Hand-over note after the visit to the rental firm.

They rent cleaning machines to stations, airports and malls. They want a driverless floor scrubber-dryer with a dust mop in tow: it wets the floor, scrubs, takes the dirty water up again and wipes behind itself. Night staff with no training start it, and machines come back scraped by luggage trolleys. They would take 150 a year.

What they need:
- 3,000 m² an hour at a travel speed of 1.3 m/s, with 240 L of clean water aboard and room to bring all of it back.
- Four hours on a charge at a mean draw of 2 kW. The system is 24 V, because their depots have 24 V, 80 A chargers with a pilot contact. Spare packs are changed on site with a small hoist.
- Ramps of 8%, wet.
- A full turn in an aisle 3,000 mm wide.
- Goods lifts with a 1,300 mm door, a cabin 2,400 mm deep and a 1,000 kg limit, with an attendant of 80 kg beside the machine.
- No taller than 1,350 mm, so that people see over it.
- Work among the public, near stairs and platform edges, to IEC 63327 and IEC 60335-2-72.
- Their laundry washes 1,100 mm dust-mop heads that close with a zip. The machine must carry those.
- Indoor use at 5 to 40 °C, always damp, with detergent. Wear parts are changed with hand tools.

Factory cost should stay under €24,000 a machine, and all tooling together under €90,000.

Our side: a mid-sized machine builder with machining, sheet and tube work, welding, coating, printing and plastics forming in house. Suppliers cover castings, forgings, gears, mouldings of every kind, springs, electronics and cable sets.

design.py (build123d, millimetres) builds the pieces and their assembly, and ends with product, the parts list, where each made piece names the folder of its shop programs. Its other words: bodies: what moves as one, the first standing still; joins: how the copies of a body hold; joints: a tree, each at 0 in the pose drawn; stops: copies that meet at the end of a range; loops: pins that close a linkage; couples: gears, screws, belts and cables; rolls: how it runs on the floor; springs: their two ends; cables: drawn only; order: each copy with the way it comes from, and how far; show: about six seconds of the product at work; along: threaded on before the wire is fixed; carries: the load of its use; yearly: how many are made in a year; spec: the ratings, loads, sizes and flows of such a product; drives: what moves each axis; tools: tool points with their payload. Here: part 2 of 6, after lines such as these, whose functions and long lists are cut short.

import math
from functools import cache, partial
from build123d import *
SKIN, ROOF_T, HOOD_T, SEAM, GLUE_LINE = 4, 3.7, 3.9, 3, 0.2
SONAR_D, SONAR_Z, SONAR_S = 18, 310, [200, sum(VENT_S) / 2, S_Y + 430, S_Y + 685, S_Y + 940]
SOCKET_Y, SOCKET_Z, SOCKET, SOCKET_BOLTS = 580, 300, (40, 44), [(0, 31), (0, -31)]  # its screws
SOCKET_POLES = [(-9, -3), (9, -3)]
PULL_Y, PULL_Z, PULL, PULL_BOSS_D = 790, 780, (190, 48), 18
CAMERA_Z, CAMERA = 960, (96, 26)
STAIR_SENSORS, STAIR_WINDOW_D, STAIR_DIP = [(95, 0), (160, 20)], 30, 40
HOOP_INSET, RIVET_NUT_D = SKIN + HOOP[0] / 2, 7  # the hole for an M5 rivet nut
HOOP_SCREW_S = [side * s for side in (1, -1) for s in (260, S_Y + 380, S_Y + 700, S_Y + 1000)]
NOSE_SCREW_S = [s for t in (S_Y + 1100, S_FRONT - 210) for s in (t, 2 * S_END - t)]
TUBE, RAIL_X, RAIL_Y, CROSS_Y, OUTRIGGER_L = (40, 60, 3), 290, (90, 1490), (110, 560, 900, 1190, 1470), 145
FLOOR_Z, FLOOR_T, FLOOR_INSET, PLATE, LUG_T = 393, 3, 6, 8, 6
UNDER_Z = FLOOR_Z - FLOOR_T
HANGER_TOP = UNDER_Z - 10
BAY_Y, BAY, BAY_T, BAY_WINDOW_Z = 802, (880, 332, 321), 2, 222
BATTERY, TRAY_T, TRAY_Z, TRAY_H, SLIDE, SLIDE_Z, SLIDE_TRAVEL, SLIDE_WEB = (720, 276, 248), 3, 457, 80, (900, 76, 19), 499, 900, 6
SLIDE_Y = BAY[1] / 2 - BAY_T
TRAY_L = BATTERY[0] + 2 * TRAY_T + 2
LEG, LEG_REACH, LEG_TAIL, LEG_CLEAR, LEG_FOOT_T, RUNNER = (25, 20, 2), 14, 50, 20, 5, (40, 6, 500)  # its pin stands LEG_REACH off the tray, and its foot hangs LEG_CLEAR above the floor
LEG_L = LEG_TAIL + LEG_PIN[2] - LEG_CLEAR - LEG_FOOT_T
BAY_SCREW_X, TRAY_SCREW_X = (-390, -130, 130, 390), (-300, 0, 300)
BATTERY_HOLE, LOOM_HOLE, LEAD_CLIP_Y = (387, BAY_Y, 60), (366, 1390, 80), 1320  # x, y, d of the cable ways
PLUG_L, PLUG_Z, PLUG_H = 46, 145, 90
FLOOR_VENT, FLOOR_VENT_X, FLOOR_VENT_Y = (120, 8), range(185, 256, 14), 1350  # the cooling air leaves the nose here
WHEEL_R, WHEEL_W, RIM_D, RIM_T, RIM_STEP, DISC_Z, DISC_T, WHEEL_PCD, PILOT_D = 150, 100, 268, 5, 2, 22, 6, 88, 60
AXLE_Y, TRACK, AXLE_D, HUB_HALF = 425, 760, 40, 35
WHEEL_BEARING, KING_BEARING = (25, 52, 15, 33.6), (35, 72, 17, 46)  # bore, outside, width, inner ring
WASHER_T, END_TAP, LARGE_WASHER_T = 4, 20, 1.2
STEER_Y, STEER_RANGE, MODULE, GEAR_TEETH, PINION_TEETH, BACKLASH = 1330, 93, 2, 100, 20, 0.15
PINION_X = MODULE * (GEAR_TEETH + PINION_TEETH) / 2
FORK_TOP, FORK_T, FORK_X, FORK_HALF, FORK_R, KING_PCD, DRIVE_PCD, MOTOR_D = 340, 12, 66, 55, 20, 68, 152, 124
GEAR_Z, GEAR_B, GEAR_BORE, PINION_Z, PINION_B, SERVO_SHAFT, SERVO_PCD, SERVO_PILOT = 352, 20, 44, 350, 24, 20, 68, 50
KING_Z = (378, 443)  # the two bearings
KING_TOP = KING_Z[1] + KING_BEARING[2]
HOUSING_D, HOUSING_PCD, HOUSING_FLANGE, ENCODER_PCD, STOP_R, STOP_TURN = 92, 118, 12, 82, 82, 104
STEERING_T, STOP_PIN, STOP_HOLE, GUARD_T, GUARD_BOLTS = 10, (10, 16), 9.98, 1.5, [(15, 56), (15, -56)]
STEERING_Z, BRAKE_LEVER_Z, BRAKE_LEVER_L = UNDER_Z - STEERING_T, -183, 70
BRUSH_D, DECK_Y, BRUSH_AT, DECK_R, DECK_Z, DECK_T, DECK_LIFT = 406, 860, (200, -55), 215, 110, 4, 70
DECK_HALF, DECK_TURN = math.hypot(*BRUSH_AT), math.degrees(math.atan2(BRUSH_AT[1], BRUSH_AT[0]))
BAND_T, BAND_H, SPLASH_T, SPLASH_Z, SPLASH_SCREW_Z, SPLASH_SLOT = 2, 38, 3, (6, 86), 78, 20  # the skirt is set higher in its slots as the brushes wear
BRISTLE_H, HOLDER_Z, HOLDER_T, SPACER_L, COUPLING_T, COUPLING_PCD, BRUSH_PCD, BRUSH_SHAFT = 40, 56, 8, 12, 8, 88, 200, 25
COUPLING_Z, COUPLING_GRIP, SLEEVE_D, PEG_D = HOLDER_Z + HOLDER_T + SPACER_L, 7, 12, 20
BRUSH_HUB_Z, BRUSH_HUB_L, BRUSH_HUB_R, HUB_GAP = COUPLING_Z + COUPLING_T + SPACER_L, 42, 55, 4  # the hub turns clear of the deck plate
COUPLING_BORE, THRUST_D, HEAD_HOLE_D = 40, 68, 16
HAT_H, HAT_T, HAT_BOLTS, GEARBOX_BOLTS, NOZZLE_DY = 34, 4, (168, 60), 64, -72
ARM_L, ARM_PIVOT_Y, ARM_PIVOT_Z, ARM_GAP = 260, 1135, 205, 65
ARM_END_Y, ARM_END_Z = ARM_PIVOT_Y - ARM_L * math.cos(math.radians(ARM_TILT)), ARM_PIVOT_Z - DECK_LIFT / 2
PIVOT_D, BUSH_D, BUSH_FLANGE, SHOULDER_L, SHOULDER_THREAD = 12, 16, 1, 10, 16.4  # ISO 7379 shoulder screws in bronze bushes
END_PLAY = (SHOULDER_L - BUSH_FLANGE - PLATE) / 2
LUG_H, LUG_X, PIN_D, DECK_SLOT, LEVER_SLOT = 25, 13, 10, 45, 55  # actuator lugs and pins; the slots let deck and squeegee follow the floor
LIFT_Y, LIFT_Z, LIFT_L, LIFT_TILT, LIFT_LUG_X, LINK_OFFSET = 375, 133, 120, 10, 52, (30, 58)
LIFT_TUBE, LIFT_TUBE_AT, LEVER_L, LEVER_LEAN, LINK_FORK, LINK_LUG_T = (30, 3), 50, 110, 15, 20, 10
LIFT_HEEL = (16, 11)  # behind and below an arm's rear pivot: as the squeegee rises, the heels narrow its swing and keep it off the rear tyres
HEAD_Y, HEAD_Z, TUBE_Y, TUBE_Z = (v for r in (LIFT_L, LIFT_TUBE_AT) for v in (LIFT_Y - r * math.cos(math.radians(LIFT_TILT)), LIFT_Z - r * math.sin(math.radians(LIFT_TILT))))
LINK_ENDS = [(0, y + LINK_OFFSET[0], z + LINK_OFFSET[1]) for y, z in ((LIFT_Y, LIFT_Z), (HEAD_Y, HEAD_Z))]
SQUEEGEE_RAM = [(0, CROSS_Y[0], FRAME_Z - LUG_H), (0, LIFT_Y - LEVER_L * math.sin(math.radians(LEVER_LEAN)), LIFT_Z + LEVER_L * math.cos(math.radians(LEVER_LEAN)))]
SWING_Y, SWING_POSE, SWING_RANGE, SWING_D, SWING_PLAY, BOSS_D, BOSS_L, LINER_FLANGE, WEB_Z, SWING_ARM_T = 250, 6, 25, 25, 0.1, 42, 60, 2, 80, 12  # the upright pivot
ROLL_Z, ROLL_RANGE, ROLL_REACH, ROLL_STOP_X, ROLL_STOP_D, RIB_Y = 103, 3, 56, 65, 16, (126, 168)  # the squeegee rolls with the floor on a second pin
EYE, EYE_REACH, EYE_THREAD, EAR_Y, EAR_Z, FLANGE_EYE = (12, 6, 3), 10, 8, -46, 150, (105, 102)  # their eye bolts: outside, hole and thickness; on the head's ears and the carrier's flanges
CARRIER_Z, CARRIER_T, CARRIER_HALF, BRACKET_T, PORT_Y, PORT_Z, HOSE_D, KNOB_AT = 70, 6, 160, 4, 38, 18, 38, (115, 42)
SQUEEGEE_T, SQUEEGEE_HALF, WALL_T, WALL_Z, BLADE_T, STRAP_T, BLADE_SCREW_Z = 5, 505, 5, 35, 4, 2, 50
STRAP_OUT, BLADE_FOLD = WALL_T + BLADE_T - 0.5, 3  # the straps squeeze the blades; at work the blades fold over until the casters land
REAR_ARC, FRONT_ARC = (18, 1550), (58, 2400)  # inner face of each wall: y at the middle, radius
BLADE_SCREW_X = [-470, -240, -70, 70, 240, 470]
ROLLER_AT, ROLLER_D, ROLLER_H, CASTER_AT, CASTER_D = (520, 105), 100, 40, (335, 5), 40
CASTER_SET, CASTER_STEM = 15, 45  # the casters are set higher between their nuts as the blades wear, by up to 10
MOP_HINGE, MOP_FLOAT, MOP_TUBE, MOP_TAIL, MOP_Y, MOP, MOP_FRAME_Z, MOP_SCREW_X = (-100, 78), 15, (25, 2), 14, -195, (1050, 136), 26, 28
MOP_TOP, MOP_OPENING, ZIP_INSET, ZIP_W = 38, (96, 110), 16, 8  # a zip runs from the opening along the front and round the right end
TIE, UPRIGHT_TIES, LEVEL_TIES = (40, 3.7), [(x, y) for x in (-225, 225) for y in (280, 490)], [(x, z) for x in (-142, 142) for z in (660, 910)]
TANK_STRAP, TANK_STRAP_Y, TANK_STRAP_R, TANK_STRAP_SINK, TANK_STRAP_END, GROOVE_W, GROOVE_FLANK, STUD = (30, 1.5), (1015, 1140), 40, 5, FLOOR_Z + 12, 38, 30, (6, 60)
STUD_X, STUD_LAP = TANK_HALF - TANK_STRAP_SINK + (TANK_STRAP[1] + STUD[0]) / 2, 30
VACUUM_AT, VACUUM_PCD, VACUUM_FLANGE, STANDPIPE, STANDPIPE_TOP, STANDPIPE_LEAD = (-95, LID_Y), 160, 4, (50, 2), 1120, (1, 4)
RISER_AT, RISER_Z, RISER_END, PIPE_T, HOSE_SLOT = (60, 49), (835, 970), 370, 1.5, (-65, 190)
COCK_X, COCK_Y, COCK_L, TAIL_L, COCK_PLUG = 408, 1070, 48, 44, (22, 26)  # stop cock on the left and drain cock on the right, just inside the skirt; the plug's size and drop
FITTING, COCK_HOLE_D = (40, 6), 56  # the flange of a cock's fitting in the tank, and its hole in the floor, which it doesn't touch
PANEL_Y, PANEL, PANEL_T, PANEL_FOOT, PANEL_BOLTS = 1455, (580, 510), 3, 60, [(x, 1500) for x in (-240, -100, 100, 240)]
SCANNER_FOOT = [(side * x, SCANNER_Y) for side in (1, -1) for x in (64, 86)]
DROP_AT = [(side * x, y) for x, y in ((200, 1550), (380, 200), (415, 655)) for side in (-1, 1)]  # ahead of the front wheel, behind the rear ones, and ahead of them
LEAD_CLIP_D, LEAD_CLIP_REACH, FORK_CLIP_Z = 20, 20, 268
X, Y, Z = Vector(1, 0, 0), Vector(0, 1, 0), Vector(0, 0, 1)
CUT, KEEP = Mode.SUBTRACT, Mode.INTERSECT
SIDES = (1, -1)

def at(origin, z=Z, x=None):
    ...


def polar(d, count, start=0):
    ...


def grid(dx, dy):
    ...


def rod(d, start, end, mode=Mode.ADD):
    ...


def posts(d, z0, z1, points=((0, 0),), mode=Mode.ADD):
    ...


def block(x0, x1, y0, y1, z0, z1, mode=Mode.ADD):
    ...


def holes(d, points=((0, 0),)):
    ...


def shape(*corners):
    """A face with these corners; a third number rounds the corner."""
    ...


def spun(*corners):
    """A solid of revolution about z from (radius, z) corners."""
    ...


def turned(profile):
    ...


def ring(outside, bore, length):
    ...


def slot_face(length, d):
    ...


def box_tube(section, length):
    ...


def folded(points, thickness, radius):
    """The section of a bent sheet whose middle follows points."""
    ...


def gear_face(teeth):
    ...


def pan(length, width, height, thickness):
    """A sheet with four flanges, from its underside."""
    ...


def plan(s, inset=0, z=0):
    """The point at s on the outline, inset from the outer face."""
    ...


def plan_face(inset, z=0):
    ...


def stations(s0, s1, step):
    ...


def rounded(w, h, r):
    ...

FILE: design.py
@cache
def make_door_pull():
    w, h = PULL
    with BuildPart() as piece:
        extrude(rounded(w + 16, h + 16, 12), 2)
        extrude(rounded(w, h, 8), -20)
        extrude(rounded(w - 5, h - 5, 6).translate(Z * 2), -20, mode=CUT)
        add(spun((0, -18), (PULL_BOSS_D / 2, -18), (PULL_BOSS_D / 2, 4, 1.5), (0, 4)).translate(Y * (h - PULL_BOSS_D - 1) / 2))
    return piece.part


# Sensors and signals on the shell

@cache
def make_sonar():
    r = SONAR_D / 2
    return turned([(0, -20), (r - 1, -20), (r - 0.1, -19), (r - 0.1, -SKIN - 5), (r + 0.5, -SKIN - 0.3), (r - 0.1, -SKIN - 0.3), (r - 0.1, 0), (12, 0), (11, 2), (8, 2), (8, 1), (0, 1)])


@cache
def make_charge_socket():
    w, h = SOCKET
    with BuildPart() as piece:
        extrude(rounded(w + 10, h + 32, 6), 4)
        posts(5.5, 0, 4, SOCKET_BOLTS, CUT)
        extrude(rounded(w, h, 4), -24)
        posts(11, -12, 4, SOCKET_POLES, CUT)
        posts(5, -12, 4, [(0, 14)], CUT)  # pilot contact
    return piece.part


@cache
def make_socket_cap():
    w, h = SOCKET
    with BuildPart() as piece:
        extrude(rounded(w + 4, h + 4, 6).translate(Z * 4), 4)
        posts(12.6, -2, 4, SOCKET_POLES)
    return piece.part


@cache
def make_camera():
    w, h = CAMERA
    with BuildPart() as piece:
        extrude(rounded(w + 24, h + 20, 6).translate(Z * -SKIN), -24)
        extrude(rounded(w - 1, h - 1, 3), -SKIN)
        posts(12, -1, 0, [(-32, 0), (0, 0), (32, 0)], CUT)
    return piece.part


@cache
def make_stair_sensor():
    look, r = Z.rotate(Axis.X, STAIR_DIP), STAIR_WINDOW_D / 2
    with BuildPart() as piece:
        add(spun((0, -SKIN - 36), (r + 7, -SKIN - 36, 3), (r + 7, -SKIN), (r - 0.5, -SKIN), (r - 0.5, 0), (0, 0)))
        rod(16, look * -8, look * 10, CUT)
    return piece.part


@cache
def make_stop_button():
    return turned([(0, -36), (10.5, -36), (10.5, -14), (11, -14), (11, 0), (15, 0), (15, 6), (10, 6), (10, 10), (20, 10), (20, 20, 6), (0, 22)])


@cache
def make_key_switch():
    with BuildPart() as piece:
        add(spun((0, -36), (10.5, -36), (10.5, -14), (11, -14), (11, 0), (15, 0), (14, 10), (0, 10)))
        extrude(Plane.XZ * shape((-4, 10), (4, 10), (12, 36, 6), (-12, 36, 6)), 1.2, both=True)
    return piece.part


@cache
def make_reset_button():
    return turned([(0, -36), (10.5, -36), (10.5, -14), (11, -14), (11, 0), (15, 0), (14, 8), (11, 8), (11, 11, 2), (0, 11)])


@cache
def make_beacon():
    return turned([(0, -14), (11, -14), (11, 0), (31, 0), (31, 8), (29, 8), (28, 38, 8), (0, 38)])


# Chassis

@cache
def make_rail():
    with BuildPart() as piece:
        add(box_tube(TUBE, RAIL_Y[1] - RAIL_Y[0]))
        rod(RIVET_NUT_D, (0, 0, LEAD_CLIP_Y - RAIL_Y[0]), (0, TUBE[1], LEAD_CLIP_Y - RAIL_Y[0]), CUT)
    return piece.part


@cache
def make_cross_member():
    return box_tube(TUBE, 2 * RAIL_X - TUBE[0])


@cache
def make_outrigger():
    return box_tube(TUBE, OUTRIGGER_L)


def shifted(points, origin):
    return [(x + origin[0], y + origin[1]) for x, y in points]


def steering_holes(play, bolt, servo):
    holes(HOUSING_D + play)
    holes(bolt, polar(HOUSING_PCD, 4, 45))
    holes(servo + play, [(PINION_X, 0)])


SERVO_BOLTS = polar(SERVO_PCD, 4)
FIXED_STOPS = [(-STOP_R * math.cos(math.radians(STOP_TURN)), side * STOP_R * math.sin(math.radians(STOP_TURN))) for side in SIDES]
VACUUM_BOLTS = shifted(polar(VACUUM_PCD, 3, 30), VACUUM_AT)
COCKS = {"stop cock": (-COCK_X, COCK_Y), "drain cock": (COCK_X, COCK_Y)}
STUDS = [(side * STUD_X, y) for y in TANK_STRAP_Y for side in SIDES]
DROP_BOLTS = [(x + side * 24, y) for x, y in DROP_AT for side in SIDES]


@cache
def make_floor():
    with BuildPart() as piece:
        with BuildSketch():
            add(plan_face(FLOOR_INSET))
            with Locations((0, STEER_Y)):
                steering_holes(2, 11, 82)
            holes(5.5, [tuple(plan(s, HOOP_INSET))[:2] for s in HOOP_SCREW_S + NOSE_SCREW_S])
            holes(7, STUDS)
            holes(9, UPRIGHT_TIES)
            holes(RIVET_NUT_D, PANEL_BOLTS + VACUUM_BOLTS + SCANNER_FOOT + DROP_BOLTS)
            holes(76, [VACUUM_AT])
            holes(COCK_HOLE_D, COCKS.values())
            holes(BATTERY_HOLE[2], [BATTERY_HOLE[:2]])
            holes(LOOM_HOLE[2], [(side * LOOM_HOLE[0], LOOM_HOLE[1]) for side in SIDES])
            with Locations((sum(HOSE_SLOT) / 2, RISER_AT[1] + 5)):  # the suction hose sways here
                SlotOverall(HOSE_SLOT[1] - HOSE_SLOT[0], HOSE_D + 22, mode=CUT)
            holes(16, [(side * 200, BAY_Y) for side in SIDES])  # the battery bay drains here
            with Locations(*[(side * x, FLOOR_VENT_Y) for side in SIDES for x in FLOOR_VENT_X]):
                SlotOverall(*FLOOR_VENT, rotation=90, mode=CUT)
        extrude(amount=FLOOR_T)
    return piece.part


@cache
def make_steering_plate():
    with BuildPart() as piece:
        with BuildSketch():
            Rectangle(340, CROSS_Y[4] - CROSS_Y[3] - TUBE[0])
            steering_holes(0.2, 10, SERVO_PILOT)
            holes(6.6, shifted(SERVO_BOLTS, (PINION_X, 0)))
            holes(5, shifted(GUARD_BOLTS, (PINION_X, 0)))
            holes(STOP_HOLE, FIXED_STOPS)
        extrude(amount=STEERING_T)
    return piece.part


@cache
def make_axle_hanger():
    top = HANGER_TOP - WHEEL_R
    with BuildPart() as piece:
        with BuildSketch():
            add(shape((-40, -42, 34), (40, -42, 34), (85, top, 6), (-85, top, 6)))
            holes(AXLE_D + 0.3)
        extrude(amount=PLATE)
    return piece.part


@cache
def make_deck_hanger():
    top = HANGER_TOP - ARM_PIVOT_Z
    with BuildPart() as piece:
        with BuildSketch():
            add(shape((-18, -20, 16), (20, -20, 18), (20, top, 6), (-75, top, 6)))
            holes(10, [(0, 0), (0, ARM_GAP)])
        extrude(amount=PLATE)
    return piece.part


@cache
def make_axle_lug():
    dy, dz = LIFT_Y - AXLE_Y, LIFT_Z - WHEEL_R
    with BuildPart() as piece:
        with BuildSketch():
            Circle(32)
            with Locations((dy / 2, dz / 2)):
                SlotCenterToCenter(math.hypot(dy, dz), 40, rotation=math.degrees(math.atan(dz / dy)))
            holes(AXLE_D + 0.3)
            holes(10, [(dy, dz)])
        extrude(amount=PLATE)
    return piece.part


@cache
def make_actuator_lug():
    with BuildPart() as piece:
        with BuildSketch():
            add(shape((-16, -LUG_H), (16, -LUG_H), (14, 14, 12), (-14, 14, 12)))
            holes(PIN_D + 0.2)
        extrude(amount=LUG_T)
    return piece.part


@cache
def make_slotted_lug():
    with BuildPart() as piece:
        with BuildSketch():
            add(shape((-16, -LUG_H), (DECK_SLOT + 16, -LUG_H), (DECK_SLOT + 14, 14, 12), (-14, 14, 12)))
            SlotCenterPoint((DECK_SLOT / 2, 0), (0, 0), PIN_D + 0.3, mode=CUT)
        extrude(amount=LUG_T)
    return piece.part


@cache
def make_battery_bay():
    """Half of a tunnel over the battery, which carries the solution tank."""
    length, width, height = BAY
    w, h = (width - BAY_T) / 2, height - BAY_T / 2
    with BuildPart() as piece:
        extrude(Plane.YZ * folded([(-w, 0), (-w, h), (0, h)], BAY_T, 2), length / 2, both=True)
        for x in (-280, 0, 280):
            extrude(Plane.XZ * rounded(190, 130, 30).translate((x, BAY_WINDOW_Z)), width, both=True, mode=CUT)
        for x in BAY_SCREW_X:
            rod(6.6, (x, 0, SLIDE_Z - FLOOR_Z), (x, -width, SLIDE_Z - FLOOR_Z), CUT)
    return piece.part


@cache
def make_battery_tray():
    with BuildPart() as piece:
        pan(TRAY_L, 2 * (SLIDE_Y - SLIDE[2]), TRAY_H, TRAY_T)
        for x in TRAY_SCREW_X:
            rod(6.6, (x, -200, SLIDE_Z - TRAY_Z), (x, 200, SLIDE_Z - TRAY_Z), CUT)
    return piece.part


@cache
def make_slide(member):
    """Member 0, 1 or 2 of a slide, from the bay's wall inward along z."""
    length, height, depth = SLIDE
    z, half, stop = member * (depth - SLIDE_WEB) / 2, height / 2 - member * (SLIDE_WEB + 0.3), SLIDE_TRAVEL / 4
    with BuildPart() as piece:
        block(-length / 2, length / 2, -half, half, z, depth - 2 + member)
        if member < 2:
            block(-length / 2, length / 2, SLIDE_WEB - half, half - SLIDE_WEB, z + SLIDE_WEB, depth, CUT)
            block(-stop - 10, stop + 10, 10, 20, z + SLIDE_WEB / 2, depth, CUT)
        if member:  # its stop runs in the groove of the member before
            block(stop - 10, stop + 10, 10.5, 19.5, z - SLIDE_WEB / 2, z)
        if member != 1:
            posts(6, z, z + SLIDE_WEB, [(x, 0) for x in (TRAY_SCREW_X if member else BAY_SCREW_X)], CUT)
    return piece.part


@cache
def make_tray_leg():
    """z from its tail, x along its pin."""
    with BuildPart() as piece:
        add(box_tube(LEG, LEG_L))
        rod(PIN_D + 0.2, (-LEG[0], 0, LEG_TAIL), (LEG[0], 0, LEG_TAIL), CUT)
    return piece.part


@cache
def make_leg_foot():
    w, h, thickness = LEG
    with BuildPart() as piece:
        extrude(rounded(w, h, 1.5 * thickness), LEG_FOOT_T)
        fillet(piece.edges().group_by(Axis.Z)[-1], 2)
        extrude(rounded(w - 2 * thickness + 0.06, h - 2 * thickness + 0.06, thickness), -12)
    return piece.part


@cache
def make_leg_lug():
    """From the leg's pin; its straight edge is welded to the tray's end."""
    with BuildPart() as piece:
        with BuildSketch():
            add(shape((-13, -11.5, 11), (LEG_REACH, -11.5, 11), (LEG_REACH, 70), (2, 70, 6), (-13, 16, 20)))
            holes(PIN_D + 0.2)
        extrude(amount=LUG_T)
    return piece.part


@cache
def make_leg_runner():
    with BuildPart() as piece:
        with BuildSketch():
            Rectangle(*RUNNER[:2])
        extrude(amount=RUNNER[2])
    return piece.part


@cache
def make_battery():
    length, width, height = BATTERY
    with BuildPart() as piece:
        block(-length / 2, length / 2, -width / 2, width / 2, 0, height)
        fillet(piece.edges(), 6)
        block(length / 2, length / 2 + PLUG_L, -35, 35, PLUG_Z - PLUG_H / 2, PLUG_Z + PLUG_H / 2)  # the 350 A plug
        for side in SIDES:  # handles, for a hoist's hooks too
            for y in (-70, 70):
                rod(12, (side * length / 2, y, 225), (side * (length / 2 + 40), y, 225))
            rod(16, (side * (length / 2 + 40), -80, 225), (side * (length / 2 + 40), 80, 225))
    return piece.part


# Wheels; z is the axle, outward

SEAT = TRACK / 2 - HUB_HALF
AXLE_END = [(AXLE_D / 2, SEAT - 11), (AXLE_D / 2 - 1, SEAT - 10), (16, SEAT - 10), (16, SEAT), (12.5, SEAT), (12.5, SEAT + 2 * HUB_HALF - 1.5), (11.5, SEAT + 2 * HUB_HALF - 0.5), (0, SEAT + 2 * HUB_HALF - 0.5)]
AXLE = [(r, -z) for r, z in AXLE_END[::-1]] + AXLE_END
HUB_SEAT = (WHEEL_BEARING[1] - 0.025) / 2  # N7 for two 6205
REAR_HUB = [(26.5, -HUB_HALF), (33, -HUB_HALF), (34, 1 - HUB_HALF), (34, DISC_Z - 14), (54, DISC_Z - 14), (55, DISC_Z - 13), (55, DISC_Z), (PILOT_D / 2, DISC_Z), (PILOT_D / 2, HUB_HALF - 1), (PILOT_D / 2 - 1, HUB_HALF),
            (26.5, HUB_HALF), (HUB_SEAT, HUB_HALF - 0.5), (HUB_SEAT, HUB_HALF - 15), (23, HUB_HALF - 15), (23, 15 - HUB_HALF), (HUB_SEAT, 15 - HUB_HALF), (HUB_SEAT, 0.5 - HUB_HALF)]
RIM_SEAT = RIM_D / 2 - RIM_T  # the disc drops in to a step
RIM = [(RIM_SEAT - RIM_STEP, -WHEEL_W / 2), (RIM_D / 2, -WHEEL_W / 2), (RIM_D / 2, WHEEL_W / 2), (RIM_SEAT + 0.5, WHEEL_W / 2), (RIM_SEAT, WHEEL_W / 2 - 0.5), (RIM_SEAT, DISC_Z), (RIM_SEAT - RIM_STEP, DISC_Z)]
WHEEL_BOLTS = polar(WHEEL_PCD, 5)


@cache
def make_rear_axle():
    end = AXLE[-1][1]
    with BuildPart() as piece:
        add(spun(*AXLE))
        for side in SIDES:
            posts(8, side * end, side * (end - END_TAP), mode=CUT)
    return piece.part


@cache
def make_rear_hub():
    with BuildPart() as piece:
        add(spun(*REAR_HUB))
        posts(8, 0, DISC_Z, WHEEL_BOLTS, CUT)
    return piece.part


@cache
def make_wheel_spacer():
    return ring(32, 26, 2 * (HUB_HALF - WHEEL_BEARING[2]))


@cache
def make_rim():
    return turned(RIM)


@cache
def make_wheel_disc():
    with BuildPart() as piece:
        with BuildSketch():
            Circle(RIM_SEAT - 0.15)
            holes(PILOT_D + 0.3)
            holes(9, WHEEL_BOLTS)
        extrude(amount=DISC_T)
    return piece.part


@cache
def make_tyre():
    """Vulcanised onto its rim."""
    bore = RIM_D / 2
    return turned([(bore, -WHEEL_W / 2), (WHEEL_R, -WHEEL_W / 2, 8), (WHEEL_R, WHEEL_W / 2, 8), (bore, WHEEL_W / 2)])


@cache
def make_end_washer():
    return ring(32, 8.5, WASHER_T)


@cache
def make_kingpin_washer():
    return ring(44, 8.5, WASHER_T)


# Steering and traction

KINGPIN = [(0, FORK_TOP - 10), (14, FORK_TOP - 10), (15, FORK_TOP - 9), (15, FORK_TOP), (45, FORK_TOP), (45, GEAR_Z - 1), (44, GEAR_Z), (GEAR_BORE / 2 - 0.02, GEAR_Z), (GEAR_BORE / 2 - 0.02, KING_Z[0] - 0.5),
           (GEAR_BORE / 2 - 0.52, KING_Z[0]), (17.5, KING_Z[0]), (17.5, KING_TOP - 1.5), (16.5, KING_TOP - 0.5), (0, KING_TOP - 0.5)]
KING_SEAT = (KING_BEARING[1] - 0.03) / 2  # N7 for two 6207
HOUSING = [(36.5, KING_Z[0] - 1), (HOUSING_D / 2 - 1, KING_Z[0] - 1), (HOUSING_D / 2, KING_Z[0]), (HOUSING_D / 2, FLOOR_Z), (70, FLOOR_Z), (70, FLOOR_Z + HOUSING_FLANGE - 1), (69, FLOOR_Z + HOUSING_FLANGE),
           (HOUSING_D / 2, FLOOR_Z + HOUSING_FLANGE), (HOUSING_D / 2, KING_TOP + 1), (36.5, KING_TOP + 1), (KING_SEAT, KING_TOP + 0.5), (KING_SEAT, KING_Z[1]), (32, KING_Z[1]), (32, KING_Z[0] + 17), (KING_SEAT, KING_Z[0] + 17), (KING_SEAT, KING_Z[0] - 0.5)]


def gear_blank(teeth, bore, width):
    tip = MODULE * (teeth + 2) / 2
    return [(bore / 2 + 0.5, 0), (tip, 0), (tip, width), (bore / 2 + 0.5, width), (bore / 2, width - 0.5), (bore / 2, 0.5)]


GEAR_BLANK, PINION_BLANK = gear_blank(GEAR_TEETH, GEAR_BORE, GEAR_B), gear_blank(PINION_TEETH, SERVO_SHAFT + 0.02, PINION_B)
KEYWAYS = {SERVO_SHAFT: (6, 12.8, 6.5), BRUSH_SHAFT: (8, 15.8, 8.5)}  # DIN 6885: width, top of the hub's slot, floor of the shaft's


@cache
def make_kingpin():
    with BuildPart() as piece:
        add(spun(*KINGPIN))
        posts(9, FORK_TOP, GEAR_Z, polar(KING_PCD, 4, 45), CUT)
        posts(8, KING_TOP - 0.5 - END_TAP, KING_TOP, mode=CUT)
    return piece.part


@cache
def make_steering_housing():
    with BuildPart() as piece:
        add(spun(*HOUSING))
        posts(11, FLOOR_Z, FLOOR_Z + HOUSING_FLANGE, polar(HOUSING_PCD, 4, 45), CUT)
        posts(4, KING_TOP - 9, KING_TOP + 1, polar(ENCODER_PCD, 2, 90), CUT)
    return piece.part


@cache
def make_kingpin_spacer():
    return ring(42, 36, KING_Z[1] - KING_Z[0] - KING_BEARING[2])


@cache
def make_steering_gear():
    with BuildPart() as piece:
        extrude(gear_face(GEAR_TEETH), GEAR_B)
        add(spun((0, 0), GEAR_BLANK[0], GEAR_BLANK[5], GEAR_BLANK[4], GEAR_BLANK[3], (0, GEAR_B)), mode=CUT)
        posts(8, 0, GEAR_B, polar(KING_PCD, 4, 45), CUT)
        posts(STOP_HOLE, 0, GEAR_B, [(-STOP_R, 0)], CUT)
        posts(12, 0, GEAR_B, [(PINION_X - SERVO_PCD / 2, 0)], CUT)  # a key reaches the servo's inner screw
    return piece.part


@cache
def make_pinion():
    width, top, _ = KEYWAYS[SERVO_SHAFT]
    with BuildPart() as piece:
        extrude(gear_face(PINION_TEETH), PINION_B)
        add(spun((0, 0), PINION_BLANK[0], PINION_BLANK[5], PINION_BLANK[4], PINION_BLANK[3], (0, PINION_B)), mode=CUT)
        block(0, top, -width / 2, width / 2, 0, PINION_B, CUT)
    return piece.part


@cache
def make_pinion_guard():
    top, low = -GUARD_T / 2, PINION_Z - 15 - STEERING_Z
    with BuildPart() as piece:
        extrude(Plane.YZ.offset(-22) * folded([(-66, top), (-45, top), (-45, low), (45, low), (45, top), (66, top)], GUARD_T, GUARD_T), 62)
        extrude(Plane.XZ * folded([(30, low), (45, low), (45, -3)], GUARD_T, GUARD_T), 40, both=True)
        posts(5.5, -GUARD_T, 0, GUARD_BOLTS, CUT)
    return piece.part


@cache
def make_fork():
    mid_x, mid_z, foot = FORK_X + FORK_T / 2, FORK_TOP - FORK_T / 2, WHEEL_R - 96
    waist = FORK_TOP - FORK_T - FORK_R - 15
    with BuildPart() as piece:
        extrude(Plane.XZ * folded([(-52, mid_z), (mid_x, mid_z), (mid_x, foot)], FORK_T, FORK_R), 100, both=True)
        side = shape((-FORK_HALF, 400), (-FORK_HALF, waist), (-96, WHEEL_R + 40, 60), (-96, foot, 80), (96, foot, 80), (96, WHEEL_R + 40, 60), (FORK_HALF, waist), (FORK_HALF, 400))
        extrude(Plane.YZ * side, 100, both=True, mode=KEEP)
        posts(30.2, FORK_TOP - FORK_T, FORK_TOP, mode=CUT)
        posts(9, FORK_TOP - FORK_T, FORK_TOP, polar(KING_PCD, 4, 45), CUT)
        rod(MOTOR_D + 0.4, (0, 0, WHEEL_R), (100, 0, WHEEL_R), CUT)
        for y, z in polar(DRIVE_PCD, 6):
            rod(9, (0, y, WHEEL_R + z), (100, y, WHEEL_R + z), CUT)
        rod(5, (0, LEAD_CLIP_REACH, FORK_CLIP_Z), (100, LEAD_CLIP_REACH, FORK_CLIP_Z), CUT)
    return piece.part


def keyed_shaft(d, z0, z1, key_z, key_l):
    """An output shaft from its free end z0 up to z1, with a key seat and an M8 centre hole."""
    width, _, floor = KEYWAYS[d]
    with BuildPart() as shaft:
        add(spun((0, z0), (d / 2 - 1, z0), (d / 2, z0 + 1), (d / 2, z1), (0, z1)))
        block(floor, d, -width / 2, width / 2, key_z, key_z + key_l, CUT)
        posts(8, z0, z0 + END_TAP, mode=CUT)
    return shaft.part


@cache
def make_key(d, length):
    width, top, floor = KEYWAYS[d]
    with BuildPart() as piece:
        block(floor, top - 0.3, -width / 2, width / 2, 0, length)
    return piece.part


@cache
def make_steering_servo():
    with BuildPart() as piece:
        add(spun((13.1, -3), (SERVO_PILOT / 2, -3), (SERVO_PILOT / 2, 0), (40, 0), (40, 70), (0, 70), (0, 20), (13.1, 20)))
        extrude(rounded(64, 64, 6).translate(Z * 70), 18)
        extrude(rounded(60, 60, 8).translate(Z * 88), 95)
        posts(54, 183, 208)
        block(-12, 12, 28, 44, 160, 180)
        posts(6, 0, 12, SERVO_BOLTS, CUT)
    return piece.part


@cache
def make_servo_shaft():
    with BuildPart() as piece:
        add(keyed_shaft(SERVO_SHAFT, PINION_Z + 0.5, PINION_Z + PINION_B, PINION_Z + 3, 20))
        posts(26, PINION_Z + PINION_B, UNDER_Z + 19.9)
    return piece.part


@cache
def make_steering_encoder():
    with BuildPart() as piece:
        add(spun((28, 0), (HOUSING_D / 2, 0), (HOUSING_D / 2, 4), (34, 4), (34, 32, 4), (0, 32), (0, 15.5), (28, 15.5)))
        posts(4.5, 0, 4, polar(ENCODER_PCD, 2, 90), CUT)
    return piece.part


@cache
def make_traction_motor():
    """Motor and gearbox of the wheel drive; z is the axle, from the wheel's middle."""
    r = MOTOR_D / 2
    with BuildPart() as piece:
        add(spun((0, -170), (r - 8, -170, 5), (r - 8, -82), (r, -80), (r, -FORK_X), (88, -FORK_X), (88, 13 - FORK_X), (66, 13 - FORK_X), (66, 6, 8), (25.1, 6), (25.1, -20), (0, -20)))
        posts(8, -FORK_X, 13 - FORK_X, polar(DRIVE_PCD, 6), CUT)
        block(-16, 16, 3 - r, -40, -110, -82)  # terminal box
    return piece.part


@cache
def make_traction_brake():
    with BuildPart() as piece:
        add(spun((0, -196), (44, -196, 3), (44, -170), (0, -170)))
        rod(8, (-30, 0, BRAKE_LEVER_Z), (-45, 0, BRAKE_LEVER_Z), CUT)
    return piece.part


@cache
def make_brake_lever():
    """Reached under the skirt. With it pulled, the machine can be pushed; its travel is left out"""
    return turned([(0, -12), (4, -12), (4, BRAKE_LEVER_L - 25), (9, BRAKE_LEVER_L - 25, 3), (9, BRAKE_LEVER_L, 6), (0, BRAKE_LEVER_L)])


@cache
def make_traction_encoder():
    return turned([(0, -212), (26, -212, 4), (26, -196), (0, -196)])


@cache
def make_traction_hub():
    with BuildPart() as piece:
        add(spun((0, -19.9), (25, -19.9), (25, DISC_Z - 14.5), (55, DISC_Z - 14.5), (55, DISC_Z), (PILOT_D / 2, DISC_Z), (PILOT_D / 2, DISC_Z + 8), (PILOT_D / 2 - 1, DISC_Z + 9), (0, DISC_Z + 9)))
        posts(8, 0, DISC_Z, WHEEL_BOLTS, CUT)
    return piece.part


# Scrub deck

BRUSH_HUB = [(BRUSH_SHAFT / 2 + 0.51, 0), (BRUSH_HUB_R, 0), (BRUSH_HUB_R, 9), (BRUSH_HUB_R - 1, 10), (23, 10), (23, BRUSH_HUB_L - 1), (22, BRUSH_HUB_L), (BRUSH_SHAFT / 2 + 0.51, BRUSH_HUB_L), (BRUSH_SHAFT / 2 + 0.01, BRUSH_HUB_L - 0.5), (BRUSH_SHAFT / 2 + 0.01, 0.5)]

PIVOT_BUSH = [(PIVOT_D / 2 + 0.03, 0), (11, 0), (11, BUSH_FLANGE), (BUSH_D / 2 + 0.02, BUSH_FLANGE), (BUSH_D / 2 + 0.02, BUSH_FLANGE + PLATE - 0.5), (BUSH_D / 2 - 0.48, BUSH_FLANGE + PLATE), (PIVOT_D / 2 + 0.03, BUSH_FLANGE + PLATE)]
CLEVIS_GRIP, LINK_GRIP, CLIP_D, CLIP_GROOVE = 2 * (LUG_X + LUG_T) + 0.8, LINK_FORK + 0.4, 8, 1.05  # DIN 6799 size 8
COUPLING_SPACER = [(4.25, 0), (7.7, 0), (8, 0.3), (8, SPACER_L), (SLEEVE_D / 2, SPACER_L), (SLEEVE_D / 2, SPACER_L + COUPLING_GRIP - 0.5), (SLEEVE_D / 2 - 0.5, SPACER_L + COUPLING_GRIP), (4.25, SPACER_L + COUPLING_GRIP)]
HUB_BOLTS, HOLDER_BOLTS, PEGS, MAGNETS = polar(COUPLING_PCD, 3, 60), polar(COUPLING_PCD, 3), polar(BRUSH_PCD, 3), polar(BRUSH_PCD, 3, 60)


@cache
def make_deck_plate():
    with BuildPart() as piece:
        with BuildSketch():
            SlotCenterToCenter(2 * DECK_HALF, 2 * DECK_R + 8, rotation=DECK_TURN)
            for side in SIDES:
                with Locations(Rot(0, 0, 90 - 90 * side) * Pos(*BRUSH_AT)):
                    holes(2 * (BRUSH_HUB_R + HUB_GAP))
                    holes(9, grid(*HAT_BOLTS))
                    holes(12, [(0, NOZZLE_DY)])
        extrude(amount=DECK_T)
    return piece.part


def deck_spots(r):
    """Where screws hold a splash skirt to its half of the band, at the radius r."""
    on_arc = [(Vector(DECK_HALF, 0, SPLASH_SCREW_Z), X.rotate(Axis.Z, a)) for a in (-75, -10, 55)]
    on_flat = [(Vector(x, 0, SPLASH_SCREW_Z), Y) for x in (25 - DECK_HALF, 60)]
    return [(p + way * r, way) for p, way in on_arc + on_flat]


def deck_wall(r, thickness, z0, z1, slot=0):
    with BuildPart() as piece:
        with BuildSketch(Plane.XY.offset(z0)):
            SlotCenterToCenter(2 * DECK_HALF, 2 * r)
            SlotCenterToCenter(2 * DECK_HALF, 2 * (r - thickness), mode=CUT)
            add(shape((0.5 - DECK_HALF, 0), (DECK_HALF, 0), (DECK_HALF, -300), (600, -300), (600, 300), (0.5 - DECK_HALF, 300)), mode=KEEP)
        extrude(amount=z1 - z0)
        for p, way in deck_spots(r):
            if slot:
                extrude(at(p + way * 2 - Z * slot / 2, way, Z) * slot_face(slot, 5.5), -10, mode=CUT)
            else:
                rod(5.5, p - way * 8, p + way * 2, CUT)
    return piece.part


@cache
def make_deck_band():
    return deck_wall(DECK_R, BAND_T, DECK_Z - DECK_T - BAND_H, DECK_Z - DECK_T)


@cache
def make_splash_skirt():
    return deck_wall(DECK_R - BAND_T, SPLASH_T, *SPLASH_Z, SPLASH_SLOT)


@cache
def make_deck_lug():
    foot = DECK_Z - ARM_END_Z
    with BuildPart() as piece:
        with BuildSketch():
            add(shape((-55, foot), (55, foot), (16, ARM_GAP + 18, 14), (-16, ARM_GAP + 18, 14)))
            holes(10, [(0, 0), (0, ARM_GAP)])
        extrude(amount=PLATE)
    return piece.part


@cache
def make_deck_arm():
    with BuildPart() as piece:
        with BuildSketch():
            SlotCenterToCenter(ARM_L, 36)
            holes(BUSH_D, [(side * ARM_L / 2, 0) for side in SIDES])
        extrude(amount=PLATE)
    return piece.part


@cache
def make_pivot_bush():
    return turned(PIVOT_BUSH)


def pin_profile(grip):
    return [(0, -grip - 4), (PIN_D / 2 - 0.82, -grip - 4), (PIN_D / 2 - 0.02, -grip - 3.2), (PIN_D / 2 - 0.02, 0), (7.5, 0), (7.5, 2.5), (7, 3), (0, 3)]


@cache
def make_clevis_pin(grip):
    with BuildPart() as piece:
        add(spun(*pin_profile(grip)))
        add(spun((CLIP_D / 2, -grip - CLIP_GROOVE), (PIN_D, -grip - CLIP_GROOVE), (PIN_D, -grip), (CLIP_D / 2, -grip)), mode=CUT)
    return piece.part


@cache
def make_motor_bracket():
    low, high = HAT_T / 2, HAT_H - HAT_T / 2
    with BuildPart() as piece:
        extrude(Plane.XZ * folded([(-100, low), (-58, low), (-58, high), (58, high), (58, low), (100, low)], HAT_T, 4), 50, both=True)
        posts(9, 0, HAT_T, grid(*HAT_BOLTS), CUT)
        posts(6.6, HAT_H - HAT_T, HAT_H, grid(GEARBOX_BOLTS, GEARBOX_BOLTS), CUT)
        posts(50.3, HAT_H - HAT_T, HAT_H, mode=CUT)
    return piece.part


@cache
def make_brush_motor():
    with BuildPart() as piece:
        extrude(rounded(110, 90, 8).translate(X * -10), 92)
        add(spun((0, 92), (32, 92), (28, 102, 3), (0, 102)))
        posts(50, -3, 0)
        add(at((-30, 45, 55), Y) * spun((0, 0), (46, 0), (46, 12), (53, 12), (53, 205, 8), (0, 205)))
        rod(16, (-30, 250, 80), (-30, 264, 80))
        posts(32.2, -3, 40, mode=CUT)
        posts(6, 0, 14, grid(GEARBOX_BOLTS, GEARBOX_BOLTS), CUT)
    return piece.part


@cache
def make_brush_shaft():
    top = BRUSH_HUB_Z + BRUSH_HUB_L
    with BuildPart() as piece:
        add(keyed_shaft(BRUSH_SHAFT, BRUSH_HUB_Z + 0.5, top, BRUSH_HUB_Z + 5, 32))
        posts(32, top, DECK_Z + HAT_H + 39.9)
    return piece.part


@cache
def make_brush_hub():
    width, top, _ = KEYWAYS[BRUSH_SHAFT]
    with BuildPart() as piece:
        add(spun(*BRUSH_HUB))
        block(0, top, -width / 2, width / 2, 0, BRUSH_HUB_L, CUT)
        posts(8, 0, 10, HUB_BOLTS, CUT)
        posts(HEAD_HOLE_D, 0, 10, HOLDER_BOLTS, CUT)  # room for the heads of the holder's screws as the brush rocks
    return piece.part


@cache
def make_coupling_disc():
    with BuildPart() as piece:
        with BuildSketch():
            Circle(62)
            holes(COUPLING_BORE)
            holes(SLEEVE_D - 0.4, HUB_BOLTS + HOLDER_BOLTS)
        extrude(amount=COUPLING_T)
    return piece.part


@cache
def make_thrust_ring():
    """One on each side of the coupling disc. The stack carries the deck's weight from hub to holder, and sinks 0.7 under 200 N."""
    return ring(THRUST_D, COUPLING_BORE, SPACER_L)


@cache
def make_coupling_spacer():
    """Its screw tightens on the sleeve, with the rubber disc squeezed by an eighth."""
    return turned(COUPLING_SPACER)


@cache
def make_brush_holder():
    with BuildPart() as piece:
        with BuildSketch():
            Circle(116)
            holes(36)
            holes(8, HOLDER_BOLTS)
            holes(18, HUB_BOLTS)
            holes(26, polar(-2 * NOZZLE_DY, 6, 30))  # the solution runs through these
            holes(PEG_D + 1, PEGS)
            holes(20.3, MAGNETS)
        extrude(amount=HOLDER_T)
    return piece.part


@cache
def make_brush():
    r = BRUSH_D / 2
    with BuildPart() as piece:
        add(spun((86, BRISTLE_H), (r - 6, BRISTLE_H), (r - 6, HOLDER_Z, 5), (86, HOLDER_Z)))
        with BuildSketch():
            with PolarLocations(r - 42, 36):
                Rectangle(82, 12)
        extrude(amount=BRISTLE_H)
        posts(PEG_D, HOLDER_Z, HOLDER_Z + HOLDER_T - 1, PEGS)
        add(make_brush_ring(), mode=CUT)
    return piece.part


@cache
def make_brush_ring():
    with BuildPart() as piece:
        with BuildSketch(Plane.XY.offset(HOLDER_Z)):
            Circle(BRUSH_PCD / 2 + 12)
            holes(BRUSH_PCD - 24)
            holes(PEG_D, PEGS)
        extrude(amount=-2)
    return piece.part


@cache
def make_nozzle():
    return turned([(3, -10), (5.5, -10), (6.5, -DECK_T - 0.2), (5.9, -DECK_T - 0.2), (5.9, 0), (9, 0), (9, 7), (4.5, 7), (4.5, 26), (3, 26)])


@cache
def make_actuator_case(sizes):
    """z along the rod from the rear eye, x along the pin."""
    shut, _, length, rod_length = sizes
    with BuildPart() as piece:
        rod(22, (0.5 - LUG_X, 0, 0), (LUG_X - 0.5, 0, 0))
        block(0.5 - LUG_X, LUG_X - 0.5, -10, 10, 0, 24)
        extrude(rounded(88, 42, 20).translate((23, 0, 24)), 40)
        posts(38, 64, length)
        posts(40, 64, length - 15, [(45, 0)])
        posts(20.2, shut - rod_length - 7, length, mode=CUT)
        rod(PIN_D + 0.1, (-20, 0, 0), (20, 0, 0), CUT)
    return piece.part


@cache
def make_actuator_rod(sizes):
    with BuildPart() as piece:
        rod(22, (0.5 - LUG_X, 0, 0), (LUG_X - 0.5, 0, 0))
        posts(20, -sizes[3], -3)
        rod(PIN_D + 0.1, (-20, 0, 0), (20, 0, 0), CUT)
    return piece.part


# Squeegee and mop

BOSS_Z, SWING_ARM_Z = WEB_Z - 2, WEB_Z - 2 - LINER_FLANGE - SWING_ARM_T
PIN_L, ROLL_FACE, LINER_R = SWING_ARM_T + BOSS_L + 2 * LINER_FLANGE + 0.3, SWING_Y - ROLL_REACH, SWING_D / 2 + 3.5
HEAD_HALF, HEAD_FRONT = LIFT_LUG_X + PLATE, 50
HEAD_REAR = (ROLL_REACH - HEAD_HALF * math.sin(math.radians(SWING_RANGE))) / math.cos(math.radians(SWING_RANGE))  # its corners meet the roll plate at the ends of the swing
CARRIER_FRONT = 115
SWING_BOSS = [(LINER_R + 0.5, 0), (BOSS_D / 2 - 0.5, 0), (BOSS_D / 2, 0.5), (BOSS_D / 2, BOSS_L - 0.5), (BOSS_D / 2 - 0.5, BOSS_L), (LINER_R + 0.5, BOSS_L), (LINER_R, BOSS_L - 0.5), (LINER_R, 0.5)]
SWING_BUSH = [(SWING_D / 2 + 0.02, 0), (LINER_R + 3, 0), (LINER_R + 3, LINER_FLANGE), (LINER_R + 0.02, LINER_FLANGE), (LINER_R + 0.02, 19.5), (LINER_R - 0.48, 20), (SWING_D / 2 + 0.02, 20)]  # its bore closes to size as it is pressed in
SWING_PIN_R = (SWING_D - SWING_PLAY) / 2
SWING_PIN = [(0, -6), (18.5, -6), (19, -5.5), (19, 0), (SWING_PIN_R, 0), (SWING_PIN_R, PIN_L - 1), (SWING_PIN_R - 1, PIN_L), (0, PIN_L)]
ROLLER = [(PIVOT_D / 2 + 0.1, 0), (15, 0), (15, 15), (ROLLER_D / 2 - 5, 15), (ROLLER_D / 2, 20), (ROLLER_D / 2, ROLLER_H - 5.5), (ROLLER_D / 2 - 5, ROLLER_H - 0.5), (PIVOT_D / 2 + 0.1, ROLLER_H - 0.5)]
LIFT_ARM_X = HEAD_HALF + END_PLAY + BUSH_FLANGE
BRACKET_REAR, PORT_L = -25, CARRIER_Z + 55 - PORT_Z


@cache
def make_lift_arm():
    """x forward from its pivot on the axle lug. Raised, its heel is the stop that the roll plate meets."""
    (back, down), width = LIFT_HEEL, LIFT_TUBE[0] + 14
    with BuildPart() as piece:
        with BuildSketch() as outline:
            SlotCenterPoint((-LIFT_L / 2, 0), (0, 0), width)
            SlotCenterPoint((-LIFT_L - back / 2, -down / 2), (-LIFT_L, 0), width)
            fillet(outline.vertices().sort_by_distance((-LIFT_L, -width / 2, 0))[0], 20)
            holes(BUSH_D, [(0, 0), (-LIFT_L, 0)])
            holes(LIFT_TUBE[0] + 0.3, [(-LIFT_TUBE_AT, 0)])
        extrude(amount=PLATE)
    return piece.part


@cache
def make_lift_tube():
    d, thickness = LIFT_TUBE
    return ring(d, d - 2 * thickness, 2 * (LIFT_ARM_X + PLATE))


@cache
def make_lift_lever():
    """Its waist passes the pitch link's pin when the squeegee hangs low."""
    y, z, r = TUBE_Y - SQUEEGEE_RAM[1][1], TUBE_Z - SQUEEGEE_RAM[1][2], LIFT_TUBE[0] / 2 + 7
    with BuildPart() as piece:
        with BuildSketch():
            add(shape((y - r, z - r, r - 2), (y + r - 2, z - r, r - 4), (15, 14, 12), (-LEVER_SLOT - 13, 14, 12), (-LEVER_SLOT - 13, -12, 12), (-28, -70, 40), (y - r, z + 10, 10)))
            SlotCenterPoint((-LEVER_SLOT / 2, 0), (0, 0), PIN_D + 0.3, mode=CUT)
            holes(LIFT_TUBE[0] + 0.3, [(y, z)])
        extrude(amount=LUG_T)
    return piece.part


@cache
def make_link_lug():
    """On the rear axle."""
    dy, dz = LINK_ENDS[0][1] - AXLE_Y, LINK_ENDS[0][2] - WHEEL_R
    with BuildPart() as piece:
        with BuildSketch():
            Circle(30)
            add(shape((dy - 12, 0), (26, 0), (dy + 10, dz + 12, 10), (dy - 12, dz + 12, 10)))
            holes(AXLE_D + 0.3)
            holes(PIN_D + 0.1, [(dy, dz)])
        extrude(amount=LINK_LUG_T)
    return piece.part


@cache
def make_head_lug():
    """Stands on the swing head, against its boss."""
    _, y, z = LINK_ENDS[1]
    rear, foot = SWING_Y + BOSS_D / 2 - y, WEB_Z + PLATE - z
    with BuildPart() as piece:
        with BuildSketch():
            add(shape((rear, foot), (12, foot), (12, 12, 11), (rear, 12, 11)))
            holes(PIN_D + 0.1)
        extrude(amount=LINK_LUG_T)
    return piece.part


@cache
def make_pitch_link():
    """z from pin to pin, x along them. Turning its stud tilts the squeegee, by 3 degrees a turn."""
    half, slot = LINK_FORK / 2, LINK_LUG_T / 2 + 0.15
    with BuildPart() as piece:
        posts(10, 40, LIFT_L - 40)
        hexagon(13, LIFT_L / 2 - 5, LIFT_L / 2 + 5)
        for z, way in ((0, 1), (LIFT_L, -1)):
            extrude(Plane.YZ * rounded(LINK_FORK, 42, 6).translate(Y * (z + 9 * way)), half, both=True)
            posts(18, z + 30 * way, z + 40 * way)
            hexagon(16, *sorted((z + 40 * way, z + 45 * way)))
            block(-slot, slot, -half, half, z - 20, z + 20, CUT)
            rod(PIN_D + 0.05, (-half, 0, z), (half, 0, z), CUT)
    return piece.part


@cache
def make_swing_head():
    """From the swing pin's axis."""
    x, z, top = HEAD_HALF - PLATE / 2, WEB_Z + PLATE / 2, EAR_Z + 10
    with BuildPart() as piece:
        extrude(Plane.XZ * folded([(-x, top), (-x, z), (x, z), (x, top)], PLATE, 15), 60, both=True)
        ear = shape((-HEAD_REAR, 0), (HEAD_FRONT, 0), (HEAD_FRONT, HEAD_Z - 6, 6), (20 - HEAD_REAR, top, 10), (EAR_Y, top, 4), (EAR_Y, EAR_Z - 10, 4), (-HEAD_REAR, EAR_Z - 16, 4))
        extrude(Plane.YZ * ear, HEAD_HALF, both=True, mode=KEEP)
        posts(BOSS_D + 0.2, WEB_Z, WEB_Z + PLATE, mode=CUT)
        rod(10, *((side * HEAD_HALF, HEAD_Y - SWING_Y, HEAD_Z) for side in SIDES), CUT)
        for side in SIDES:
            rod(4, (side * x, EAR_Y, EAR_Z), (side * x, EAR_Y + EYE_THREAD + 2, EAR_Z), CUT)
    return piece.part


@cache
def make_swing_arm():
    rear = -ROLL_REACH - SWING_ARM_T
    with BuildPart() as piece:
        with BuildSketch():
            add(shape((-50, rear, 4), (50, rear, 4), (50, rear + 24, 10), (26, 30, 24), (-26, 30, 24), (-50, rear + 24, 10)))
            holes(SWING_D + 0.2)
        extrude(amount=SWING_ARM_T)
    return piece.part


@cache
def make_roll_plate():
    """From the roll pin's axis. The roll stops play in its outer holes."""
    foot, half = SWING_ARM_Z + SWING_ARM_T - ROLL_Z, ROLL_STOP_X + 22
    with BuildPart() as piece:
        with BuildSketch():
            add(shape((-44, foot), (44, foot), (half, -20, 14), (half, 20, 14), (0, 26, 60), (-half, 20, 14), (-half, -20, 14)))
            holes(SWING_D + 0.2)
            holes(round(ROLL_STOP_D + 4 * ROLL_STOP_X * math.sin(math.radians(ROLL_RANGE / 2)), 1), [(side * ROLL_STOP_X, 0) for side in SIDES])
        extrude(amount=SWING_ARM_T)
    return piece.part


@cache
def make_carrier_rib():
    """From the roll pin's axis."""
    foot, half = CARRIER_Z + CARRIER_T - ROLL_Z, ROLL_STOP_X + 17
    with BuildPart() as piece:
        with BuildSketch():
            add(shape((-half, foot), (half, foot), (half, 14, 12), (0, 32, 60), (-half, 14, 12)))
            holes(BOSS_D + 0.2)
            holes(ROLL_STOP_D + 0.2, [(side * ROLL_STOP_X, 0) for side in SIDES])
        extrude(amount=CARRIER_T)
    return piece.part


@cache
def make_swing_boss():
    return turned(SWING_BOSS)


@cache
def make_swing_bush():
    return turned(SWING_BUSH)


@cache
def make_swing_pin():
    with BuildPart() as piece:
        add(spun(*SWING_PIN))
        posts(8, PIN_L - END_TAP, PIN_L, mode=CUT)
    return piece.part


@cache
def make_roll_stop():
    return make_plug(ROLL_STOP_D, ROLL_FACE - RIB_Y[0])


@cache
def make_spring_eye():
    """z out of its seat, x through the eye."""
    outside, hole, thickness = EYE
    with BuildPart() as piece:
        add(spun((0, -EYE_THREAD), (2, -EYE_THREAD), (2, 0), (4, 0), (4, 2), (2, 2), (2, 5), (0, 5)))
        add(at((-thickness / 2, 0, EYE_REACH), X) * ring(outside, hole, thickness))
    return piece.part


@cache
def make_carrier():
    x, z, flat = CARRIER_HALF - CARRIER_T / 2, CARRIER_T / 2, CARRIER_HALF - CARRIER_T - 12
    with BuildPart() as piece:
        extrude(Plane.XZ.offset(-CARRIER_FRONT) * folded([(-x, 42), (-x, z), (x, z), (x, 42)], CARRIER_T, 10), 90, dir=-Y)
        fillet(piece.edges().filter_by(Axis.X).group_by(Axis.Z)[-1], 14)
        extrude(shape((-flat, CARRIER_FRONT), (flat, CARRIER_FRONT), (92, RIB_Y[1] + 11, 12), (-92, RIB_Y[1] + 11, 12)), CARRIER_T)
        with BuildSketch():  # open slots: the squeegee breaks away if it snags
            with Locations((0, PORT_Y - 20)):
                SlotCenterToCenter(40, HOSE_D + 16, rotation=90)
            with Locations(*[(side * KNOB_AT[0], KNOB_AT[1] - 20) for side in SIDES]):
                SlotCenterToCenter(40, 9, rotation=90)
        extrude(amount=CARRIER_T, mode=CUT)
        rod(4, *((side * CARRIER_HALF, FLANGE_EYE[0], FLANGE_EYE[1] - CARRIER_Z) for side in SIDES), CUT)
    return piece.part


def arc_point(arc, x, out, z=0):
    """A point out from a squeegee wall's inner face, where that face passes x; and the way out there."""
    (y, r), side = arc, -1 if arc == FRONT_ARC else 1
    way = Vector(x / r, -math.sqrt(1 - (x / r) ** 2), 0)
    return Vector(0, y + r, z) + way * (r + side * out), way * side


def arc_strip(arc, out, thickness, z0, z1, hole):
    edges = [[arc_point(arc, x, d, z0)[0] for x in (-SQUEEGEE_HALF, 0, SQUEEGEE_HALF)] for d in (out, out + thickness)]
    outline = Wire([*(Edge.make_three_point_arc(*e) for e in edges), *(Edge.make_line(edges[0][k], edges[1][k]) for k in (0, 2))])
    with BuildPart() as piece:
        extrude(Face(outline), z1 - z0, dir=Z)
        for x in BLADE_SCREW_X:
            rod(hole, arc_point(arc, x, -1, BLADE_SCREW_Z)[0], arc_point(arc, x, 14, BLADE_SCREW_Z)[0], CUT)
    return piece.part


WALL_TOP = CARRIER_Z - SQUEEGEE_T


@cache
def make_rear_wall():
    return arc_strip(REAR_ARC, 0, WALL_T, WALL_Z, WALL_TOP, 5)


@cache
def make_front_wall():
    return arc_strip(FRONT_ARC, 0, WALL_T, WALL_Z, WALL_TOP, 5)


@cache
def make_rear_blade():
    return arc_strip(REAR_ARC, WALL_T, BLADE_T, 0, WALL_TOP - 4, 5.5)


@cache
def make_front_blade():
    with BuildPart() as piece:
        add(arc_strip(FRONT_ARC, WALL_T, BLADE_T, 0, WALL_TOP - 4, 5.5))
        for x in stations(-400, 400, 100):  # water and air come in at these notches
            p, way = arc_point(FRONT_ARC, x, WALL_T)
            add(at(p, Z, way) * Solid.make_box(20, 8, 13, Plane((-8, -4, -1))), mode=CUT)
    return piece.part


@cache
def make_rear_strap():
    return arc_strip(REAR_ARC, STRAP_OUT, STRAP_T, BLADE_SCREW_Z - 12, BLADE_SCREW_Z + 11, 5.5)


@cache
def make_front_strap():
    return arc_strip(FRONT_ARC, STRAP_OUT, STRAP_T, BLADE_SCREW_Z - 12, BLADE_SCREW_Z + 11, 5.5)


@cache
def make_squeegee_top():
    rear, front = ([arc_point(arc, x, WALL_T + lip)[0] for x in (-SQUEEGEE_HALF, 0, SQUEEGEE_HALF)] for arc, lip in ((REAR_ARC, 6), (FRONT_ARC, 3)))
    with BuildPart() as piece:
        with BuildSketch():
            with BuildLine():
                ThreePointArc(*rear)
                ThreePointArc(*front)
                Line(rear[0], front[0])
                Line(rear[2], front[2])
            make_face()
            for side in SIDES:
                with Locations((side * CASTER_AT[0], CASTER_AT[1] + 28)):
                    SlotCenterToCenter(56, 44, rotation=90)
                with Locations((side * (ROLLER_AT[0] - 12), ROLLER_AT[1] + 8)):
                    RectangleRounded(60, 56, 16)
                holes(10.2, [(side * CASTER_AT[0], CASTER_AT[1])])
                holes(10, [(side * ROLLER_AT[0], ROLLER_AT[1])])
                holes(9, [(side * KNOB_AT[0], KNOB_AT[1])])
            holes(HOSE_D + 0.3, [(0, PORT_Y)])
        extrude(amount=SQUEEGEE_T)
    return piece.part


@cache
def make_suction_port():
    """Reaches down between the blades, so that the air is fast where the water lies."""
    return ring(HOSE_D, HOSE_D - 2 * PIPE_T, PORT_L)


@cache
def make_end_roller():
    return turned(ROLLER)


@cache
def make_caster_fork():
    """From the foot of its stem."""
    drop = WALL_TOP - CASTER_SET - CASTER_D / 2 - BLADE_FOLD
    with BuildPart() as piece:
        posts(10, 0, CASTER_STEM)
        posts(32, -4, 0)
        for x in (-12.5, 10.5):
            extrude(Plane.YZ.offset(x) * shape((-9, -4), (9, -4), (8, -drop - 8, 7), (-8, -drop - 8, 7)), 2)
        rod(8, (-12.5, 0, -drop), (12.5, 0, -drop))
    return piece.part


@cache
def make_caster_wheel():
    return turned([(4.05, -10), (CASTER_D / 2, -10, 5), (CASTER_D / 2, 10, 5), (4.05, 10)])


@cache
def make_knob():
    with BuildPart() as piece:
        add(spun((0, -25), (4, -25), (4, 0), (10, 0), (10, 12), (24, 16), (24, 28, 3), (0, 28)))
        posts(16, 10, 28, polar(54, 6), CUT)
    return piece.part


@cache
def make_mop_bracket():
    half = CARRIER_HALF - 20
    with BuildPart() as piece:
        with BuildSketch():
            add(shape((-half, 85, 8), (-half, BRACKET_REAR, 14), (-88, BRACKET_REAR, 10), (-76, 8, 8), (-52, 8, 8), (-36, BRACKET_REAR, 10),
                      (36, BRACKET_REAR, 10), (52, 8, 8), (76, 8, 8), (88, BRACKET_REAR, 10), (half, BRACKET_REAR, 14), (half, 85, 8)))
            holes(HOSE_D + 14, [(0, PORT_Y)])
            holes(9, [(side * KNOB_AT[0], KNOB_AT[1]) for side in SIDES])
            with Locations((0, BRACKET_REAR)):
                Rectangle(MOP_TUBE[0] + 0.2, -2 * BRACKET_REAR, mode=CUT)
        extrude(amount=BRACKET_T)
    return piece.part


@cache
def make_mop_tube():
    d, thickness = MOP_TUBE
    with BuildPart() as piece:
        add(ring(d, d - 2 * thickness, MOP_TAIL - MOP_HINGE[0]))
        rod(PIN_D + 0.2, (-d, 0, -MOP_HINGE[0]), (d, 0, -MOP_HINGE[0]), CUT)
    return piece.part


@cache
def make_mop_swivel():
    """From its hinge; the root of its fork meets the tube's end at both ends of the float."""
    y, z = MOP_Y - MOP_HINGE[0], MOP_FRAME_Z + 3 - MOP_HINGE[1]
    root = MOP_TAIL * math.cos(math.radians(MOP_FLOAT)) + MOP_TUBE[0] / 2 * math.sin(math.radians(MOP_FLOAT))
    with BuildPart() as piece:
        side = shape((16, 17, 15), (-34, 17, 20), (y - 24, z + 22, 12), (y - 24, z), (y + 24, z), (y + 30, z + 14), (-22, -17), (16, -17, 15))
        extrude(Plane.YZ * side, LUG_X + LUG_T, both=True)
        extrude(rounded(2 * MOP_SCREW_X + 22, 48, 12).translate((0, y, z)), 7)
        block(-LUG_X, LUG_X, -root, 30, -30, 30, CUT)
        rod(PIN_D + 0.3, (-30, 0, 0), (30, 0, 0), CUT)
        posts(5.5, z, z + 7, [(side * MOP_SCREW_X, y) for side in SIDES], CUT)
    return piece.part


@cache
def make_mop_frame():
    with BuildPart() as piece:
        with BuildSketch():
            RectangleRounded(MOP[0] - 16, MOP[1] - 16, 36)
            holes(RIVET_NUT_D, [(side * MOP_SCREW_X, 0) for side in SIDES])
            with GridLocations(250, 0, 4, 1):
                SlotOverall(180, 60, mode=CUT)
        extrude(amount=3)
    return piece.part


def zip_band(width, z0, z1):
    """Along the zip's line."""
    w, h = (size - 2 * ZIP_INSET for size in MOP)
    with BuildPart() as band:
        with BuildSketch(Plane.XY.offset(z0)):
            RectangleRounded(w + width, h + width, 28 + width / 2)
            RectangleRounded(w - width, h - width, 28 - width / 2, mode=CUT)
            add(shape((30, 0), (w / 2 - 40, 0), (w / 2 - 40, -h), (w, -h), (w, h), (30, h)), mode=KEEP)
        extrude(amount=z1 - z0)
    return band.part


@cache
def make_mop_sleeve():
    """Its left half is a pocket. With the zip undone, the right half's top folds back, and the frame slides in."""
    w, h = MOP_OPENING
    with BuildPart() as piece:
        extrude(rounded(*MOP, 44).translate(Z * 14), MOP_TOP - 14)
        fillet(piece.edges().group_by(Axis.Z)[-1], 8)
        extrude(rounded(w + 16, h + 12, 36).translate((0, 4, MOP_TOP - 6)), 8)  # the hem round its opening
        extrude(rounded(MOP[0] - 16, MOP[1] - 16, 36).translate(Z * MOP_FRAME_Z), 3, mode=CUT)
        extrude(rounded(w, h, 30).translate((0, 4, MOP_FRAME_Z - 10)), 30, mode=CUT)
        add(zip_band(2, MOP_FRAME_Z + 1, MOP_TOP + 5), mode=CUT)
    return piece.part


@cache
def make_mop_zip():
    with BuildPart() as piece:
        add(zip_band(ZIP_W, MOP_TOP, MOP_TOP + 2))
        block(0, MOP_OPENING[0] / 2 + 8, -MOP[1], MOP[1], 0, 2 * MOP_TOP, CUT)
    return piece.part
